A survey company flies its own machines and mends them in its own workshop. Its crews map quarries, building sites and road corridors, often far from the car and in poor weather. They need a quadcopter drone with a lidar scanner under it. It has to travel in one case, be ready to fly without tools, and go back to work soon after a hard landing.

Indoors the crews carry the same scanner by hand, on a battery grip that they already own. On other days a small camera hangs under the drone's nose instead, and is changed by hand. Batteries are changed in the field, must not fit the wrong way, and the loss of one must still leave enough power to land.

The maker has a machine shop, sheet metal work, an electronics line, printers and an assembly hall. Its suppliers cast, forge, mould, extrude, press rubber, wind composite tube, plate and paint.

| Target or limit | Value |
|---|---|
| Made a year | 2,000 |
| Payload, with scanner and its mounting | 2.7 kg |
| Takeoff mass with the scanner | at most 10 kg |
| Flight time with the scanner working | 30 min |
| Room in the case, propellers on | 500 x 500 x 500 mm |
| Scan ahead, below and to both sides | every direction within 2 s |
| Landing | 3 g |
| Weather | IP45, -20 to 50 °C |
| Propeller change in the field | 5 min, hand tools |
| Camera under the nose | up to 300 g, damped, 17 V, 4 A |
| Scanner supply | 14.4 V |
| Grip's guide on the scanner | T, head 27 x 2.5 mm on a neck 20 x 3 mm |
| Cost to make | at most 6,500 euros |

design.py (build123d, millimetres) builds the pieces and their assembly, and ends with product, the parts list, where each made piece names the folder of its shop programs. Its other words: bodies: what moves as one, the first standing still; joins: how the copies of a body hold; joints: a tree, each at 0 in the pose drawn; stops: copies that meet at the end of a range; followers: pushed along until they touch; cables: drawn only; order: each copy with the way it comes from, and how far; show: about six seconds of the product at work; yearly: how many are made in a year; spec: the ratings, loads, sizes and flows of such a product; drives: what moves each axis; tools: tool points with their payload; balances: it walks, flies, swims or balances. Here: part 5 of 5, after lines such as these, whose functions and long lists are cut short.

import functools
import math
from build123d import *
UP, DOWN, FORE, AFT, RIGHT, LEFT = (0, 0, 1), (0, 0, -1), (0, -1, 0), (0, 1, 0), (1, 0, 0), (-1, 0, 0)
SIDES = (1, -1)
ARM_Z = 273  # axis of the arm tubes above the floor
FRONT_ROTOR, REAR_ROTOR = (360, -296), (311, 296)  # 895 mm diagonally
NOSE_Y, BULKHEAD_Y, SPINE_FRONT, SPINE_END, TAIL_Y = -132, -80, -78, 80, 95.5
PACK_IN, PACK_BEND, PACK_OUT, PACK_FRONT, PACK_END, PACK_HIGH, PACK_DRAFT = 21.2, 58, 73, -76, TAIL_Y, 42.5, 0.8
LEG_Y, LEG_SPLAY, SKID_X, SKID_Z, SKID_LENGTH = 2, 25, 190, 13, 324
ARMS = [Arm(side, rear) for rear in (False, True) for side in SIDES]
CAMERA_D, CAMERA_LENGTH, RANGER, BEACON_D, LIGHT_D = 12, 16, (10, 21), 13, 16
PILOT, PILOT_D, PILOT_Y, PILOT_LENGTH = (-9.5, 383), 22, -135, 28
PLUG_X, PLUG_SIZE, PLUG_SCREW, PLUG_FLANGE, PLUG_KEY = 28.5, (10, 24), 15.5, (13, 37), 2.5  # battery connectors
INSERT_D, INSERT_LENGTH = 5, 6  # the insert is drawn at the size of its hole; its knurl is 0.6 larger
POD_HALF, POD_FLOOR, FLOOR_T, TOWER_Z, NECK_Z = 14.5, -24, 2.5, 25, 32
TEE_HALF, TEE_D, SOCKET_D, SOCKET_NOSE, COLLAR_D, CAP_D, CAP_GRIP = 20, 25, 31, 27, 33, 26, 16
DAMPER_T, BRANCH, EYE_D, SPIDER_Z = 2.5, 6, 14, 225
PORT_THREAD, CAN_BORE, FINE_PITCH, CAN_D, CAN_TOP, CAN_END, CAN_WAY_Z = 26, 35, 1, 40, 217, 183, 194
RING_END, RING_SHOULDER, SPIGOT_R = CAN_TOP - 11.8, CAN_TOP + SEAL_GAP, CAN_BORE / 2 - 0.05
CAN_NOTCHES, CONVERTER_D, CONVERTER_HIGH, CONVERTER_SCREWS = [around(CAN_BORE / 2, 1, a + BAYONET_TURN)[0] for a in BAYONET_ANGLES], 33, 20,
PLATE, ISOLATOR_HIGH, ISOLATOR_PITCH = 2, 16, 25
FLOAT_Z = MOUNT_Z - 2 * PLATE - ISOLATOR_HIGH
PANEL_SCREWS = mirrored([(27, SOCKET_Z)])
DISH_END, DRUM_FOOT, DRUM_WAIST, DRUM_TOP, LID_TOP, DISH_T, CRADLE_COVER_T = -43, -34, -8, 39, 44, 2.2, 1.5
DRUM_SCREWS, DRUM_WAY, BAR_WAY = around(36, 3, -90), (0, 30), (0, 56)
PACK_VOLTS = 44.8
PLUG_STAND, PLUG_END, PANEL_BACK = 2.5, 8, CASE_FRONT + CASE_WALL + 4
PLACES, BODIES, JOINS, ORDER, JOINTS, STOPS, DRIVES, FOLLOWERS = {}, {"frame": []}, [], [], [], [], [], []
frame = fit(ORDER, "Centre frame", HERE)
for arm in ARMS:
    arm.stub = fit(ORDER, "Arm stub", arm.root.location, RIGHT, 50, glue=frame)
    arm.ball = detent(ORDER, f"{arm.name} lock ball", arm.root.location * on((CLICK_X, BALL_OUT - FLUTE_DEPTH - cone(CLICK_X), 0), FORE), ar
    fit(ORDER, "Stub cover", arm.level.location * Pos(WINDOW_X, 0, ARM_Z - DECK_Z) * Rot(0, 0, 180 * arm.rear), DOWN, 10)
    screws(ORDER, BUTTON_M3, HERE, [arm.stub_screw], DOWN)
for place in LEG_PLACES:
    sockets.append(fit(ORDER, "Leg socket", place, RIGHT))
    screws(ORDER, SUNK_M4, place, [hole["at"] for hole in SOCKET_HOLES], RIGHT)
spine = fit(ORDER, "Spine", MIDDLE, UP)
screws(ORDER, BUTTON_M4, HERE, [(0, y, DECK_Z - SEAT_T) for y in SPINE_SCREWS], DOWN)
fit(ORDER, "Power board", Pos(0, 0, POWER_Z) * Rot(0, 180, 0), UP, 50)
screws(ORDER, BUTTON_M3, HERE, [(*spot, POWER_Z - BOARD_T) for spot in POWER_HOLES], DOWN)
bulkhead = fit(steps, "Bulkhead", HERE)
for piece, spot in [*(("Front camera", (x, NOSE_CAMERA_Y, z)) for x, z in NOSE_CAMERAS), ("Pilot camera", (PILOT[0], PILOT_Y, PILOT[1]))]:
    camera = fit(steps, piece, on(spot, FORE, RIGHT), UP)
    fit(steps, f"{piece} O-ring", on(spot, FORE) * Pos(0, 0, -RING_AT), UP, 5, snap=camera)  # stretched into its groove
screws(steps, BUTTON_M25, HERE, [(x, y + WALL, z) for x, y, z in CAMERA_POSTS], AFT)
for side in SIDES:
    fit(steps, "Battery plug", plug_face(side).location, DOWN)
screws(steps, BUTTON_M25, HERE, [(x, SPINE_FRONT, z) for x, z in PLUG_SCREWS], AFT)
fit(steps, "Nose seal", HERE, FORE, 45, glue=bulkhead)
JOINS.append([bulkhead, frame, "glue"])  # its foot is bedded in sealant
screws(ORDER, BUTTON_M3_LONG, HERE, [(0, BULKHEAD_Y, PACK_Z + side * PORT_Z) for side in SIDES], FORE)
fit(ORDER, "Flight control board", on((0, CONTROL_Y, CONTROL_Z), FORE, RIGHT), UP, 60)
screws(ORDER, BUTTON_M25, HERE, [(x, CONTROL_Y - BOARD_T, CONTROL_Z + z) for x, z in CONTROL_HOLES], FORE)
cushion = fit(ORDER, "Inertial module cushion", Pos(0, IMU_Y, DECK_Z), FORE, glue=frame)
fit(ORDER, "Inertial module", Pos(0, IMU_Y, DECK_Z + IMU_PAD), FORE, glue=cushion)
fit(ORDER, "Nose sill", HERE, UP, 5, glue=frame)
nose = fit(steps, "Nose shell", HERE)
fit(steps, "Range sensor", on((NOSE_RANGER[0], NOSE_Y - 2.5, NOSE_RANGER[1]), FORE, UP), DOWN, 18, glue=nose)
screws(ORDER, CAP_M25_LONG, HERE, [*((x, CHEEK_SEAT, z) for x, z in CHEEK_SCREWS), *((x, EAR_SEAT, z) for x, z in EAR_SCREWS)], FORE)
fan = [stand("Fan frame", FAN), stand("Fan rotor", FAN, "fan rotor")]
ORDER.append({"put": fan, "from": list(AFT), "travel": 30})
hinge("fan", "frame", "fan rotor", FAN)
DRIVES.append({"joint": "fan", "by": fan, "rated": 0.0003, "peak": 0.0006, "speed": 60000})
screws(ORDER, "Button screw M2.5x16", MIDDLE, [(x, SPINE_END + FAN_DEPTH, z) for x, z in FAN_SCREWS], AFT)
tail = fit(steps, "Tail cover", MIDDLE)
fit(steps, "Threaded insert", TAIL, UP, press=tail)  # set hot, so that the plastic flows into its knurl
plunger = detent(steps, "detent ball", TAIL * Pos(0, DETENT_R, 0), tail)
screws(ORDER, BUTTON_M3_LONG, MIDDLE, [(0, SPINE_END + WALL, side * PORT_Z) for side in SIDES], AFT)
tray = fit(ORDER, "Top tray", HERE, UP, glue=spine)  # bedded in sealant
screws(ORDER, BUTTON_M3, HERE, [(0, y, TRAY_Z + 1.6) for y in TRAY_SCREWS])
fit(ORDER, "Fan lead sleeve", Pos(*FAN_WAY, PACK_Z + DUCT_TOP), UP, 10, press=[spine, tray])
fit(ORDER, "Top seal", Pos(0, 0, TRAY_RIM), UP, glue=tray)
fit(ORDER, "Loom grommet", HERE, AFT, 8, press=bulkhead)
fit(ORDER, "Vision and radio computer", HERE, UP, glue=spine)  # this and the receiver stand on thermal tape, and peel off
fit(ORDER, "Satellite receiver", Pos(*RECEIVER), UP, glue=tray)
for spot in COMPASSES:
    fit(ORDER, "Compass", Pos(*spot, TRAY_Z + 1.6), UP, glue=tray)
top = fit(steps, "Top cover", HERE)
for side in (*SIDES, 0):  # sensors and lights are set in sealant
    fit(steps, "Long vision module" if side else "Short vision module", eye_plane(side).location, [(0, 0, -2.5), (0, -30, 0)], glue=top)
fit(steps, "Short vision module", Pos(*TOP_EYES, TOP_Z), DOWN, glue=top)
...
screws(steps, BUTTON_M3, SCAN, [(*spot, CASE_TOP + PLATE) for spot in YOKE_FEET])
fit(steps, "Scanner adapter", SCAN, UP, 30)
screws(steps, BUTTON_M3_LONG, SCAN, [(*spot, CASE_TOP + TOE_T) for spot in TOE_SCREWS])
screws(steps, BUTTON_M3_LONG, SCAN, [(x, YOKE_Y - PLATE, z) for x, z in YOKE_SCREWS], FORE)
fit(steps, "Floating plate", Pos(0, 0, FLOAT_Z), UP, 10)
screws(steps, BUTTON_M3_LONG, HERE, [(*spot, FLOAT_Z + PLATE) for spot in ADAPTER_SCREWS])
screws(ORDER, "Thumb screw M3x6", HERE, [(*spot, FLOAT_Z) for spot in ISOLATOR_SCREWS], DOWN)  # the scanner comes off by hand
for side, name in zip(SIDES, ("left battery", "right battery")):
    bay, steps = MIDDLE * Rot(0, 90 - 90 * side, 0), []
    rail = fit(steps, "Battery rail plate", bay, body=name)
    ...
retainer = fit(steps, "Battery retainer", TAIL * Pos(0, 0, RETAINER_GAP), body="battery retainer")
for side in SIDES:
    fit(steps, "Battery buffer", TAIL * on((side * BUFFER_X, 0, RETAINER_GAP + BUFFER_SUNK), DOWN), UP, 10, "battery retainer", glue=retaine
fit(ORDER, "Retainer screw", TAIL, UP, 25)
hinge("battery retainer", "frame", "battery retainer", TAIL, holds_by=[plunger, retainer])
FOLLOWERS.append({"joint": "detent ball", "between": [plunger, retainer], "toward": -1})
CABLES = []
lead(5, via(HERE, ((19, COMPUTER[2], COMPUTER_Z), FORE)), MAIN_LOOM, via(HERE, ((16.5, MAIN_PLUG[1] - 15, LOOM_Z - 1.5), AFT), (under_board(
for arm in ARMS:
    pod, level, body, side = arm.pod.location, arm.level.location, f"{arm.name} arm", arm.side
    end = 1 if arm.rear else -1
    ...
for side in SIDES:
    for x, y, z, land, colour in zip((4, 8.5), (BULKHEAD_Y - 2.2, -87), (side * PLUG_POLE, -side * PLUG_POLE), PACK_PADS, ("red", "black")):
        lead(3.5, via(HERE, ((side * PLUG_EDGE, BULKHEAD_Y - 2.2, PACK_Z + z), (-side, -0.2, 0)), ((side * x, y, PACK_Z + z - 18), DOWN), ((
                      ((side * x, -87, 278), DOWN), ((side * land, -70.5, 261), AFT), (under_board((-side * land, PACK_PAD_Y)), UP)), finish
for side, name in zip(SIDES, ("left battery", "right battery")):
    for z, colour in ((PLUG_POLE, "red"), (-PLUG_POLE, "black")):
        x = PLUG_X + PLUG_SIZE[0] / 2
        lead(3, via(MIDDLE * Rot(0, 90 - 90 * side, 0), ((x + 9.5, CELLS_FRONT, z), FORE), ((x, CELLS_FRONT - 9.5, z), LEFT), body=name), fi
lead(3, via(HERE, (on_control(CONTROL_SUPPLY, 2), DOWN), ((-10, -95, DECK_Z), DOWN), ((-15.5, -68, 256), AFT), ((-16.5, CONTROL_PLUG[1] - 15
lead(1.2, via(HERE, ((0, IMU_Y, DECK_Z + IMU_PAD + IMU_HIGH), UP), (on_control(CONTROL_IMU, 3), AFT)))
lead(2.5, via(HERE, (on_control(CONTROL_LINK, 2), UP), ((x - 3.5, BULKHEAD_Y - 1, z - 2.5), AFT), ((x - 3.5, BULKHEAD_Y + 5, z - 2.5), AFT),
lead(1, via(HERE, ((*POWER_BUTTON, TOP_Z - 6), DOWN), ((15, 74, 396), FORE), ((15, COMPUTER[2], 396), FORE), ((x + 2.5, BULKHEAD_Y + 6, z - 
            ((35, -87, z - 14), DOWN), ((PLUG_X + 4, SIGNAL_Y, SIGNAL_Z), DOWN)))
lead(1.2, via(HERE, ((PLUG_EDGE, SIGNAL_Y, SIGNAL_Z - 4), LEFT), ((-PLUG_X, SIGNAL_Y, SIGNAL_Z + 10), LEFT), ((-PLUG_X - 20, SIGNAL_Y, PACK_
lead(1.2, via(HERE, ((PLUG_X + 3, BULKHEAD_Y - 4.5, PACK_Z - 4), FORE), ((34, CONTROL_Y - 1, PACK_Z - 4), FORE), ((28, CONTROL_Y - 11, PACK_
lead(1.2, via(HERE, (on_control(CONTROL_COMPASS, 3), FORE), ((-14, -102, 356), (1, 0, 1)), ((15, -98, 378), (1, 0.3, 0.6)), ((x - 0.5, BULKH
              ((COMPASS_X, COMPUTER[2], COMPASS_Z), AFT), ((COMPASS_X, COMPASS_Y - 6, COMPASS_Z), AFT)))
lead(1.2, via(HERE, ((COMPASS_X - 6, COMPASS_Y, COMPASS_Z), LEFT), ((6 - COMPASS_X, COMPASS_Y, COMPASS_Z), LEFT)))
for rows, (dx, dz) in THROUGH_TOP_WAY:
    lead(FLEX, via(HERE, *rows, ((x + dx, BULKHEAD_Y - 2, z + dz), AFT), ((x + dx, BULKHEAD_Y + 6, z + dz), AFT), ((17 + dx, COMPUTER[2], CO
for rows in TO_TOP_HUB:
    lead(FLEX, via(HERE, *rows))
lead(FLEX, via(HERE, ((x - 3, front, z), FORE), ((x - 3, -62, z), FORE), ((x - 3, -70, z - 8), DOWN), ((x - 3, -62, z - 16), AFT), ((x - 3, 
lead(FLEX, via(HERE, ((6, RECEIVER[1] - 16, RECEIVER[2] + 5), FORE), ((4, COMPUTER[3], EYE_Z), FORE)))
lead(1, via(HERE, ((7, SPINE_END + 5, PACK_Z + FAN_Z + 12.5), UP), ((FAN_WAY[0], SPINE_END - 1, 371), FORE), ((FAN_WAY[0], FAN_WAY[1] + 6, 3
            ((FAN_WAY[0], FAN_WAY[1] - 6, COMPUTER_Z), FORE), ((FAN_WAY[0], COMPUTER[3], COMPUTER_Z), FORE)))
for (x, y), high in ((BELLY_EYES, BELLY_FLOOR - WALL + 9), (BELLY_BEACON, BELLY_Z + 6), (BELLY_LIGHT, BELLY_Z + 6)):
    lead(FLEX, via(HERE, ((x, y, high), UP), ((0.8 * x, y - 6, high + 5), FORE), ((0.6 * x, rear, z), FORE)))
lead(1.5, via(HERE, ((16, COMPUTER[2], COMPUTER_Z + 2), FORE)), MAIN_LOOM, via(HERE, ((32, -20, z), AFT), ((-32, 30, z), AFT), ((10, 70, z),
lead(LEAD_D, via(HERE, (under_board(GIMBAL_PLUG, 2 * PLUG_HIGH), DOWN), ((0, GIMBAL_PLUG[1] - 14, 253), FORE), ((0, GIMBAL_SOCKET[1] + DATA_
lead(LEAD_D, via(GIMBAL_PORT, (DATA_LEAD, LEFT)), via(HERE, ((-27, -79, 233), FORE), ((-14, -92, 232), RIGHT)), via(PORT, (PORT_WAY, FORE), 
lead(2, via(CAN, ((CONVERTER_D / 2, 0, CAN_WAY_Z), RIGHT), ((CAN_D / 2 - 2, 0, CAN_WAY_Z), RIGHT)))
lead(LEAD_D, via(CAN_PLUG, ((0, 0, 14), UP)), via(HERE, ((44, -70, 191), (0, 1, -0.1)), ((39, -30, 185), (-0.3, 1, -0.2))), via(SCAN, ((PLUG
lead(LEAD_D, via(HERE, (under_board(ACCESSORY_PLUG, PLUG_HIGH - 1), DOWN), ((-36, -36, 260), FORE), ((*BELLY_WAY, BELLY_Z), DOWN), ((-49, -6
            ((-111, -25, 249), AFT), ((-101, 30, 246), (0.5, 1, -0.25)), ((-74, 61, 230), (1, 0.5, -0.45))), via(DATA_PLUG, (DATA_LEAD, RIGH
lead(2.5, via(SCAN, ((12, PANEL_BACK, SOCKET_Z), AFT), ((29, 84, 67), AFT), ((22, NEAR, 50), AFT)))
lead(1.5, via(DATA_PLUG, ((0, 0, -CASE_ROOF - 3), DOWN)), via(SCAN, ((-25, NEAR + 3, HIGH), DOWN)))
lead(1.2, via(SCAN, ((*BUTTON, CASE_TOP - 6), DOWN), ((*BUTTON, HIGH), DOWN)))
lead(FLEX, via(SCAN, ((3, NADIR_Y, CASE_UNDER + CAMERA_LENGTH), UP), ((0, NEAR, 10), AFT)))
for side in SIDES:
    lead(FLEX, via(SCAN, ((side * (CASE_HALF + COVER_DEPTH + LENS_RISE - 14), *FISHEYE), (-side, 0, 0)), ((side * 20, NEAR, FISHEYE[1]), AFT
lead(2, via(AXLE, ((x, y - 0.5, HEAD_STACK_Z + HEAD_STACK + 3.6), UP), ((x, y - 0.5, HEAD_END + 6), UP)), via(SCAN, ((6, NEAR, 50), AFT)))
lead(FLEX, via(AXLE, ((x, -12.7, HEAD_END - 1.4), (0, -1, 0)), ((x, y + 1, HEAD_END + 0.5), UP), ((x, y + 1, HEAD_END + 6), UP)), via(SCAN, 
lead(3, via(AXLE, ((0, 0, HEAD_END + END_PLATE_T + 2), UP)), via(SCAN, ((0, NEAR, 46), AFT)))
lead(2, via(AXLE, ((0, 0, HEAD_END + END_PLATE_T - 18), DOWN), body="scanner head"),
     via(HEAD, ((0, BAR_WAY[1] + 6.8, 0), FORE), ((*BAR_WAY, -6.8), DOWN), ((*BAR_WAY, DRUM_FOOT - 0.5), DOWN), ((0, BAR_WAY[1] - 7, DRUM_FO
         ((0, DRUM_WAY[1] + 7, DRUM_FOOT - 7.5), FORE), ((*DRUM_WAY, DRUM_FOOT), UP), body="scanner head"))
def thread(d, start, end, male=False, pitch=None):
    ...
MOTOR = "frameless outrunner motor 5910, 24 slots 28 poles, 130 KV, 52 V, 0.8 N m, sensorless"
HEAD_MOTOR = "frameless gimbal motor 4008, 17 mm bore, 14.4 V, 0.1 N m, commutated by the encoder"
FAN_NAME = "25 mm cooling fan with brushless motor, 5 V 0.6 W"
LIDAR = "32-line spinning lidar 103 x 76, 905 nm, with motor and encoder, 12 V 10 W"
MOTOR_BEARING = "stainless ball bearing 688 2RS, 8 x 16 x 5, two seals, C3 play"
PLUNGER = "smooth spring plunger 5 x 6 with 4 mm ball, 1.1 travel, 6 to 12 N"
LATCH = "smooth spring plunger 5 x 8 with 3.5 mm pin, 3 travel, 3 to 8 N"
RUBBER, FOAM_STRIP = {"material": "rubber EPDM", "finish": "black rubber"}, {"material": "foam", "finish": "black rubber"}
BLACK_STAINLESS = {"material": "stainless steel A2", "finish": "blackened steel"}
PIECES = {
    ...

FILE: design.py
    "Pod cap": {"folder": "pod_cap", "material": "PA6-GF30", "finish": "#2e2f32 plastic"},
    "Rear pod cap": {"folder": "rear_pod_cap", "material": "PA6-GF30", "finish": "#2e2f32 plastic"},
    "Antenna cover": {"folder": "antenna_cover", "material": "PC-ABS", "finish": "#2e2f32 plastic"},
    "Satellite antenna dish": {"folder": "gnss_dish", "material": "PC-ABS", "finish": "#2e2f32 plastic"},
    "Satellite antenna cap": {"folder": "gnss_cap", "material": "PC-ABS", "finish": "#2e2f32 plastic"},
    "Front lamp lens": {"folder": "lamp_lens", "material": "PC", "finish": "clear"},
    "Rear lamp lens": {"folder": "lamp_lens", "material": "PC", "finish": "clear"},
    "Motor base": {"folder": "motor_base", "material": "aluminium 6061-T6", "finish": "black anodised"},
    "Motor bell": {"folder": "motor_bell", "material": "aluminium A380", "finish": "#1c1d1f paint"},
    "Motor shaft": {"folder": "motor_shaft", "material": "stainless steel 303", "finish": "stainless steel"},
    "Bearing spacer": {"folder": "bearing_spacer", "material": "aluminium 6061-T6", "finish": "aluminium"},
    "Shaft cap": {"folder": "shaft_cap", "material": "stainless steel 303", "finish": "stainless steel"},
    "Hub plate": {"folder": "hub_plate", "material": "aluminium 6061-T6", "finish": "black anodised"},
    "Hub guard": {"folder": "hub_guard", "material": "aluminium 5052-H32", "finish": "black anodised"},
    "Blade bush": {"folder": "blade_bush", "material": "stainless steel 303", "finish": "stainless steel"},
    "Blade CW": {"folder": "blade_cw", "material": "PA6-GF30", "finish": "#1d1e20 plastic"},
    "Blade CCW": {"folder": "blade_ccw", "material": "PA6-GF30", "finish": "#1d1e20 plastic"},
    "Leg socket": {"folder": "leg_socket", "material": "aluminium A380", "finish": "#3f4246 paint"},
    "Leg collar": {"folder": "leg_collar", "material": "aluminium A380", "finish": "#26272a paint"},
    "Skid tee": {"folder": "skid_tee", "material": "PA6-GF30", "finish": "#232427 plastic"},
    "Skid cap": {"folder": "skid_cap", "material": "rubber EPDM", "finish": "black rubber"},
    "Damper frame": {"folder": "damper_frame", "material": "aluminium 5052-H32", "finish": "black anodised"},
    "Damper spider": {"folder": "damper_spider", "material": "aluminium 5052-H32", "finish": "black anodised"},
    "Damper ball": {"folder": "damper_ball", "material": "silicone", "finish": "black rubber"},
    "Payload connector": {"folder": "payload_connector", "material": "aluminium 6061-T6", "finish": "grey anodised", "threads": [thread(PORT_THREAD, (0, 0, CAN_TOP), (0, 0, SPIDER_Z), True, FINE_PITCH)]},
    "Connector ring": {"folder": "connector_ring", "material": "aluminium 6061-T6", "finish": "black anodised", "threads": [thread(PORT_THREAD, (0, 0, RING_END), (0, 0, SPIDER_Z), False, FINE_PITCH)]},
    "Converter can": {"folder": "converter_can", "material": "aluminium 6061-T6", "finish": "#4b5463 anodised"},
    "Mount plate": {"folder": "mount_plate", "material": "aluminium 5052-H32", "finish": "black anodised"},
    "Floating plate": {"folder": "floating_plate", "material": "aluminium 5052-H32", "finish": "black anodised"},
    "Scanner adapter": {"folder": "scanner_adapter", "material": "aluminium 6063-T6", "finish": "black anodised"},
    "Scanner yoke": {"folder": "scanner_yoke", "material": "aluminium 5052-H32", "finish": "grey anodised"},
    "Scanner body": {"folder": "scanner_body", "material": "aluminium 6063-T6", "finish": "#8b9095 paint"},
    "Scanner cover left": {"folder": "scanner_cover_left", "material": "aluminium A380", "finish": "#8b9095 paint"},
    "Scanner cover right": {"folder": "scanner_cover_right", "material": "aluminium A380", "finish": "#8b9095 paint"},
    "Scanner grille": {"folder": "scanner_grille", "material": "aluminium 5052-H32", "finish": "black anodised"},
    "Grip slide": {"folder": "grip_slide", "material": "aluminium 6063-T6", "finish": "black anodised"},
    "Head housing": {"folder": "head_housing", "material": "aluminium 6061-T6", "finish": "black anodised"},
    "Head shaft": {"folder": "head_shaft", "material": "aluminium 7075-T6", "finish": "black anodised"},
    "Encoder shield": {"folder": "encoder_shield", "material": "steel DC01", "finish": "zinc steel"},
    "Head end plate": {"folder": "head_end_plate", "material": "aluminium 5052-H32", "finish": "aluminium"},
    "Head cradle": {"folder": "head_cradle", "material": "aluminium A380", "finish": "#6d7277 paint"},
    "Cradle cover": {"folder": "cradle_cover", "material": "aluminium 5052-H32", "finish": "#6d7277 paint"},
    "Head lid": {"folder": "head_lid", "material": "aluminium A380", "finish": "#7d868d paint"},
    "Speed controller board": {"folder": "speed_controller_board", "material": "FR4", "finish": "green"},
    "Power board": {"folder": "power_board", "material": "FR4", "finish": "green"},
    "Flight control board": {"folder": "flight_control_board", "material": "FR4", "finish": "green"},
    "Lamp board": {"folder": "lamp_board", "material": "FR4", "finish": "white"},
    "Front arm tube": {"bought": "carbon fibre tube 24 x 22 x 276, roll-wrapped, notched and drilled", "material": "carbon fibre", "finish": "#2a2a2b plastic", "grams": 31},
    "Rear arm tube": {"bought": "carbon fibre tube 24 x 22 x 229, roll-wrapped, notched and drilled", "material": "carbon fibre", "finish": "#2a2a2b plastic", "grams": 26},
    "Leg strut": {"bought": "carbon fibre tube 22 x 20 x 258, roll-wrapped, cross-drilled", "material": "carbon fibre", "finish": "#2a2a2b plastic", "grams": 26},
    "Leg pin": {"bought": "ISO2338 4x26", "material": "stainless steel A2", "finish": "stainless steel"},
    "Skid tube": {"bought": "carbon fibre tube 20 x 18 x 320, roll-wrapped", "material": "carbon fibre", "finish": "#2a2a2b plastic", "grams": 30},
    "Leg strap": {"bought": "self-adhesive hook-and-loop band 14 mm", "material": "nylon fabric", "finish": "black plastic", "grams": 1},
    "Motor stator": {"bought": MOTOR, "material": "laminated silicon steel", "finish": "steel", "grams": 72},
    "Motor windings": {"bought": MOTOR, "material": "varnished copper", "finish": "copper", "grams": 58},
    "Motor magnet ring": {"bought": MOTOR, "material": "steel ring with neodymium magnets", "finish": "blackened steel", "grams": 66},
    "Motor bearing outer ring": {"bought": MOTOR_BEARING, "material": "hardened stainless steel", "finish": "stainless steel", "grams": 2.6},
    "Motor bearing inner ring": {"bought": MOTOR_BEARING, "material": "hardened stainless steel", "finish": "stainless steel", "grams": 1.3},
    "Blade washer": {"bought": "ptfe washer 7.3 x 13 x 1", "material": "PTFE", "finish": "white plastic", "grams": 0.2},
    "Blade wave washer": {"bought": "wave spring 7.3 x 13 x 0.15, three waves, 1.3 high free, 20 N at 0.7", "material": "stainless spring steel 301", "finish": "stainless steel", "grams": 0.11, "flexible": True},
    "Battery buffer": {"bought": "self-adhesive rubber bumper 7 x 3, 70 Shore A", **RUBBER, "grams": 0.12},
    "Retainer screw": {"bought": "low-head shoulder screw 5 x 5, M4, with nylon locking patch", "material": "stainless steel A2", "finish": "stainless steel", "grams": 2.6, "threads": [thread(4, (0, 0, 0), (0, 0, 0.5 - INSERT_LENGTH), True)]},
    "Threaded insert": {"bought": "INSERT M4x6"},
    "Thumb screw M3x6": {"bought": "knurled thumb screw M3x6, head 10 x 5, with nylon locking patch", "material": "stainless steel A2", "finish": "stainless steel", "grams": 3.4, "threads": [thread(3, (0, 0, 0), (0, 0, -6), True)]},
    "Thermal pad": {"bought": "self-adhesive thermal gap pad 4.8 x 14 x 1.5, 12 W/mK", "material": "silicone", "finish": "grey rubber", "grams": 0.3},
    "Bus capacitor": {"bought": "polymer capacitor 100 uF 80 V, 10 x 12.5, 5 A ripple at 85 C, on a spacer", "material": "aluminium", "finish": "aluminium", "grams": 1.8},
    "Link antenna": {"bought": "dipole antenna 2.4 and 5.8 GHz", "material": "FR4", "finish": "green", "grams": 2},
    "Satellite antenna": {"bought": "helical GNSS antenna L1 L2, 3.3 V", "material": "ceramic and plastic", "finish": "white plastic", "grams": 16},
    "Long vision module": {"bought": "stereo camera module with range sensor, 100 mm base, calibrated on its bar, 3.3 V 0.8 W", "material": "aluminium and glass", "finish": "black plastic", "grams": 18},
    "Short vision module": {"bought": "stereo camera module with range sensor, 50 mm base, calibrated on its bar, 3.3 V 0.8 W", "material": "aluminium and glass", "finish": "black plastic", "grams": 13},
    "Sensor hub": {"bought": "camera and lamp hub module, 6 ports, 5 V in, 3.3 V and 5 V out with current limits", "material": "tinplate and FR4", "finish": "steel", "grams": 4},
    "Compass": {"bought": "three-axis magnetometer module, I2C, 3.3 V", "material": "FR4", "finish": "green", "grams": 0.7},
    "Front camera": {"bought": "global shutter camera module with O-ring groove, 3.3 V 0.3 W", "material": "plastic and glass", "finish": "black plastic", "grams": 3.5, "threads": [thread(2.5, (0, 0, -CAMERA_LENGTH), (0, 0, 5 - CAMERA_LENGTH))]},
    "Pilot camera": {"bought": "1080p pilot camera module, 5 V 1 W", "material": "aluminium and glass", "finish": "black plastic", "grams": 18, "threads": [thread(2.5, (0, 0, -PILOT_LENGTH), (0, 0, 5 - PILOT_LENGTH))]},
    "Range sensor": {"bought": "infrared time-of-flight range sensor 8 m, 3.3 V", "material": "plastic and glass", "finish": "black plastic", "grams": 2.5},
    "Beacon": {"bought": "LED beacon 5 V 1 W", "material": "PC", "finish": "clear", "grams": 3},
    "Fill light": {"bought": "LED fill light 5 V 2 W", "material": "PC", "finish": "white plastic", "grams": 3},
    "Inertial module": {"bought": "dual inertial and barometer module in a weighted case, 5 V", "material": "aluminium", "finish": "aluminium", "grams": 32},
    "Inertial module cushion": {"bought": "self-adhesive damping foam 28 x 22 x 4", "material": "foam", "finish": "black rubber", "grams": 0.5},
    "Vision and radio computer": {"bought": "vision and radio computer module, 12 V 15 W", "material": "aluminium and FR4", "finish": "aluminium", "grams": 75},
    "Satellite receiver": {"bought": "dual RTK satellite receiver module, 5 V 1.5 W", "material": "tinplate and FR4", "finish": "steel", "grams": 18},
    "Fan frame": {"bought": FAN_NAME, "material": "pbt, glass-filled", "finish": "black plastic", "grams": 4.6},
    "Fan rotor": {"bought": FAN_NAME, "material": "pbt, glass-filled", "finish": "dark grey plastic", "grams": 3.2},
    "Lead grommet": {"bought": "slit rubber grommet 12 x 3.8 x 1.6", **RUBBER, "grams": 0.7},
    "Vent membrane": {"bought": "self-adhesive waterproof vent membrane 10 x 10, on a woven carrier", "material": "polyester", "finish": "white plastic", "grams": 0.04},
    "Pod vent membrane": {"bought": "self-adhesive waterproof vent membrane 6 x 6, on a woven carrier", "material": "polyester", "finish": "white plastic", "grams": 0.02},
    "Tube bush": {"bought": "slit rubber cable bush 22.6 x 5.8 x 6", **RUBBER, "grams": 2.5},
    "Sealing washer": {"bought": "rubber sealing washer 2.8 x 5.6 x 1", **RUBBER, "grams": 0.02},
    "Port seal": {"bought": "self-adhesive closed-cell foam ring 35 x 39 x 1.5", **FOAM_STRIP, "grams": 0.06},
    "Harness bush": {"bought": "slit rubber cable bush 19 x 5.8 x 8", **RUBBER, "grams": 2.3},
    "Harness guide": {"bought": "nylon open cable bush 20 x 16 x 3", "material": "PA6", "finish": "black plastic", "grams": 0.4},
    "Fan lead sleeve": {"bought": "silicone sleeving 1 x 4, 5 long", "material": "silicone", "finish": "black rubber", "grams": 0.07},
    "Lidar lead sleeve": {"bought": "silicone sleeving 2.5 x 5, 6 long", "material": "silicone", "finish": "black rubber", "grams": 0.1},
    "Phase sleeve": {"bought": "silicone sleeving 4.2 x 6.2, 6 long", "material": "silicone", "finish": "black rubber", "grams": 0.1},
    "Top seal": {"bought": "self-adhesive closed-cell foam strip 2 x 1.5, 590 long", **FOAM_STRIP, "grams": 0.3},
    "Belly seal": {"bought": "self-adhesive closed-cell foam strip 1.6 x 1.5, 780 long", **FOAM_STRIP, "grams": 0.4},
    "Nose seal": {"bought": "self-adhesive closed-cell foam strip 2 x 1.5, 360 long", **FOAM_STRIP, "grams": 0.2},
    "Nose sill": {"bought": "self-adhesive closed-cell foam strip 6 x 5, 180 long", **FOAM_STRIP, "grams": 0.8},
    "Front camera O-ring": {"bought": "ORING 10.5x1.5", "material": "rubber EPDM"},
    "Pilot camera O-ring": {"bought": "ORING 20x1.5", "material": "rubber EPDM"},
    "Plunger sleeve": {"bought": PLUNGER, "material": "stainless steel", "finish": "stainless steel", "grams": 0.45},
    "Plunger ball": {"bought": PLUNGER, "material": "hardened stainless steel", "finish": "stainless steel", "grams": 0.26},
    "Latch sleeve": {"bought": LATCH, "material": "stainless steel", "finish": "stainless steel", "grams": 0.7},
    "Latch pin": {"bought": LATCH, "material": "hardened stainless steel", "finish": "stainless steel", "grams": 0.4},
    "Power button": {"bought": "sealed push button 12 mm", "material": "stainless steel", "finish": "blackened steel", "grams": 4},
    "Battery plug": {"bought": "sealed blade power plug 60 V 60 A with signal pins, guide pins and contacts that float 0.5", "material": "PBT and copper", "finish": "black plastic", "grams": 9,
                     "threads": [thread(2.5, (0, side * PLUG_SCREW, BULKHEAD_Y - PACK_FRONT), (0, side * PLUG_SCREW, BULKHEAD_Y - PACK_FRONT - 4.5)) for side in SIDES]},
    "Battery socket": {"bought": "blade power socket 60 V 60 A with signal pins", "material": "PBT and copper", "finish": "black plastic", "grams": 7},
    "Battery cell stack": {"bought": "lithium-ion battery 12S, 44.8 V 5.88 Ah 263 Wh, with protection board, gauge, soft-start switch, fuse, heater and thermistor", "material": "lithium pouch cells", "finish": "aluminium", "grams": 1180},
    "Battery foam pad": {"bought": "self-adhesive foam pad 96 x 58 x 5", **FOAM_STRIP, "grams": 2.5},
    "Contact insert": {"bought": "gimbal contact insert 17 V 4 A", "material": "PBT and brass", "finish": "black plastic", "grams": 7},
    "Contact plate": {"bought": "gimbal contact plate with spring pins, 17 V 4 A", "material": "PBT and brass", "finish": "black plastic", "grams": 4},
    "Bayonet pin": {"bought": "ISO2338 2x5", "material": "stainless steel A2", "finish": "stainless steel"},
    "Power converter": {"bought": "potted DC converter 17 V to 14.4 V, 40 W", "material": "epoxy", "finish": "black plastic", "grams": 22, "threads": [thread(2, (*spot, 0), (*spot, 5)) for spot in CONVERTER_SCREWS]},
    "Lead plug": {"bought": "sealed power plug 3 A with bend relief", "material": "PVC", "finish": "black plastic", "grams": 2},
    "Data plug": {"bought": "sealed M8 panel socket, 3 ways, with angled plug", "material": "PVC and brass", "finish": "black plastic", "grams": 5},
    "Gimbal plug": {"bought": "sealed M8 panel socket, 4 ways, 4 A, with angled plug", "material": "PVC and brass", "finish": "black plastic", "grams": 5},
    "Wire rope isolator": {"bought": "wire rope isolator 32 x 15 x 16, 1 mm rope, 10 N/mm", "material": "stainless steel rope in aluminium bars", "finish": "stainless steel", "grams": 6,
                           "threads": [thread(3, (0, side * ISOLATOR_PITCH / 2, z), (0, side * ISOLATOR_PITCH / 2, z + 4)) for side in SIDES for z in (0, ISOLATOR_HIGH - 4)]},
    "Head bearing outer ring": {"bought": "BEARING 6803"},
    "Head bearing inner ring": {"bought": "BEARING 6803"},
    "Circlip": {"bought": "shaft circlip DIN 471 17 x 1, groove 16.2 x 1.1", "material": "spring steel", "finish": "blackened steel", "grams": 0.8, "flexible": True},
    "Head motor stator": {"bought": HEAD_MOTOR, "material": "laminated silicon steel and copper", "finish": "copper", "grams": 60},
    "Head motor rotor": {"bought": HEAD_MOTOR, "material": "steel ring with neodymium magnets", "finish": "nickel", "grams": 18.7},
    "Head encoder ring": {"bought": "magnetic encoder ring 17 x 25, absolute 17 bit", "material": "bonded ferrite", "finish": "black plastic", "grams": 3},
    "Head encoder reader": {"bought": "magnetic encoder reader, absolute 17 bit, 5 V", "material": "FR4", "finish": "green", "grams": 1.5},
    "Slip ring": {"bought": "capsule slip ring 12.4 mm, 12 ways, 2 A, Ethernet", "material": "plastic and gold", "finish": "black plastic", "grams": 8},
    "Scanner computer": {"bought": "mapping computer with inertial unit, head servo drive, fan and 1 TB store, 14.4 V 18 W", "material": "aluminium and FR4", "finish": "aluminium", "grams": 110},
    "Scanner camera": {"bought": "1 MP global shutter camera module, 3.3 V", "material": "plastic and glass", "finish": "black plastic", "grams": 3.5},
    "Fisheye camera": {"bought": "48 MP fisheye camera module, 190 degrees, 3.3 V", "material": "aluminium and glass", "finish": "black plastic", "grams": 13},
    "Scanner button": {"bought": "sealed push button 12 mm", "material": "stainless steel", "finish": "stainless steel", "grams": 4},
    "Scanner socket panel": {"bought": "power and USB-C socket panel with its plug, 14.4 V 3 A", "material": "PBT", "finish": "black plastic", "grams": 4,
                             "threads": [thread(2.5, (x, PANEL_BACK - 4, z), (x, PANEL_BACK, z)) for x, z in PANEL_SCREWS]},
    "Lidar base": {"bought": LIDAR, "material": "aluminium", "finish": "#cfc9bd paint", "grams": 340, "threads": [thread(4, (*spot, DRUM_FOOT), (*spot, DRUM_FOOT + 7)) for spot in DRUM_SCREWS]},
    "Lidar optics": {"bought": LIDAR, "material": "aluminium and glass", "finish": "black anodised", "grams": 380},
    "Lidar window": {"bought": LIDAR, "material": "PC", "finish": "#0c0c0e plastic", "grams": 80},
    "Button screw M2.5x6": {"bought": "ISO7380 M2.5x6 with nylon locking patch", **BLACK_STAINLESS},
    "Button screw M2.5x8": {"bought": "ISO7380 M2.5x8 with nylon locking patch", **BLACK_STAINLESS},
    "Button screw M2.5x16": {"bought": "ISO7380 M2.5x16 with nylon locking patch", **BLACK_STAINLESS},
    "Button screw M3x6": {"bought": "ISO7380 M3x6 with nylon locking patch", **BLACK_STAINLESS},
    "Button screw M3x8": {"bought": "ISO7380 M3x8 with nylon locking patch", **BLACK_STAINLESS},
    "Button screw M3x14": {"bought": "ISO7380 M3x14 with nylon locking patch", **BLACK_STAINLESS},
    "Button screw M4x8": {"bought": "ISO7380 M4x8 with nylon locking patch", **BLACK_STAINLESS},
    "Button screw M4x14": {"bought": "ISO7380 M4x14 with nylon locking patch", **BLACK_STAINLESS},
    "Cap screw M2x5": {"bought": "ISO4762 M2x5 with nylon locking patch", **BLACK_STAINLESS},
    "Cap screw M2.5x8": {"bought": "ISO4762 M2.5x8 with nylon locking patch", **BLACK_STAINLESS},
    "Cap screw M2.5x12": {"bought": "ISO4762 M2.5x12 with nylon locking patch", **BLACK_STAINLESS},
    "Cap screw M3x12": {"bought": "ISO4762 M3x12 with nylon locking patch", **BLACK_STAINLESS},
    "Countersunk screw M2x6": {"bought": "ISO10642 M2x6 with nylon locking patch", **BLACK_STAINLESS},
    "Countersunk screw M3x8": {"bought": "ISO10642 M3x8 with nylon locking patch", **BLACK_STAINLESS},
    "Countersunk screw M3x10": {"bought": "ISO10642 M3x10 with nylon locking patch", **BLACK_STAINLESS},
    "Countersunk screw M4x10": {"bought": "ISO10642 M4x10 with nylon locking patch", **BLACK_STAINLESS},
    "Tapping screw 2.2x6.5": {"bought": "TAPPING 2.2x6.5", **BLACK_STAINLESS},

    "Tapping screw 2.9x9.5": {"bought": "TAPPING 2.9x9.5", **BLACK_STAINLESS},
}
ROTORS = [f"{arm.name} rotor" for arm in ARMS]

product = {
    "name": "Folding survey quadcopter drone with lidar scanner",
    "yearly": 2000,
    "pieces": PIECES,
    "bodies": BODIES,
    "joins": JOINS,
    "joints": JOINTS,
    "stops": STOPS,
    "followers": FOLLOWERS,
    "drives": DRIVES,
    "tools": [{"on": "Floating plate-1", "at": [0, 0, FLOAT_Z], "payload_kg": 2.7}],  # the aircraft's whole payload, of which scanner and mounts are a part
    "balances": True,  # it flies
    # Supply rails
    #   44.8 V, 23 A in hover, 90 A peak: two packs, each with its fuse and switch, by red and black 12 AWG leads and an ideal diode each to the power board's bus, so that neither feeds the other or an empty bay.
    #     From there by XT30 plugs and the four arm harnesses (2 x 16 AWG in PTFE, 22 A peak each). The speed controllers stop braking when the bus passes 52 V.
    #   17 V, 4 A: fused converter on the power board, by the gimbal lead to the payload port; the can lowers it to 14.4 V, 2.8 A, and the right-hand loop takes that to the scanner.
    #   12 V, 4 A (2.6 A with all lights on): fused converter on the power board, by a Micro-Fit plug with two 5 A contacts a pole and the main loom (20 AWG) to the vision and radio computer, which feeds the front cameras, the receiver, the fan and both sensor hubs; these feed the vision modules and lights.
    #   5 V, 0.5 A: fused converter on the power board, by the control loom to the flight control board alone, which feeds the inertial module and both compasses.
    # Drivers and inputs
    #   Rotor motors: a speed controller in each pod, three 18 AWG phase leads, sensorless (the voltage of each phase, and a Kelvin shunt), with a thermistor by which it limits the current, commanded over a CAN pair that stays inside the aircraft. It also makes 12 V, 20 mA for the pod's lamp, and switches it.
    #   Payload: a second CAN pair, from the computer to the gimbal port and to the left-hand loop, which carries the aircraft's position to the scanner and no supply.
    #   Packs: each reports over its own SMBus to the flight control board.
    #   Antennas: a coaxial feeder from each pod to the radio (front) or the satellite receiver (rear); it touches no board on its way.
    #   Head motor and encoder: servo drive in the scanner's computer, through the end plate. Lidar, 12 V 0.8 A, and its Ethernet: through the slip ring, the hollow shaft and the cradle.
    #   There is no brake and no stop button: the pilot stops the motors by radio, and each pack's switch cuts its supply.
    "cables": CABLES,
    "order": ORDER,
    "show": [{"move": {"scanner head": 180, "lidar optics": 720}, "seconds": 1.5, "steady": True},
             {"move": {"scanner head": 720, "lidar optics": 2880, "fan": 2880, **{rotor: 2160 for rotor in ROTORS}}, "seconds": 4.5, "steady": True}],
    # The IP figure is the aircraft's, pods included; the motors drain, over sealed bearings and varnished windings. The scanner's body is vented
    "spec": {"grams": 8720, "volts": PACK_VOLTS, "watts": 1030, "run_hours": 0.5, "ip": 45, "celsius": [-20, 50], "use": "outdoor", "rpm": 3200,
             "loads": [{"on": "Motor mount-1", "newtons": 45, "way": list(UP), "at": [*FRONT_ROTOR, ARM_Z + POD_FLOOR]},  # a rotor's full thrust
                       {"on": "Skid tee-1", "newtons": 130, "way": list(UP), "at": [SKID_X, LEG_Y, SKID_Z - TEE_D / 2]},  # a landing at 3 g
                       {"on": "Floating plate-1", "newtons": 80, "way": list(DOWN), "at": [0, 9, FLOAT_Z]}]},  # the rated payload at 3 g
}
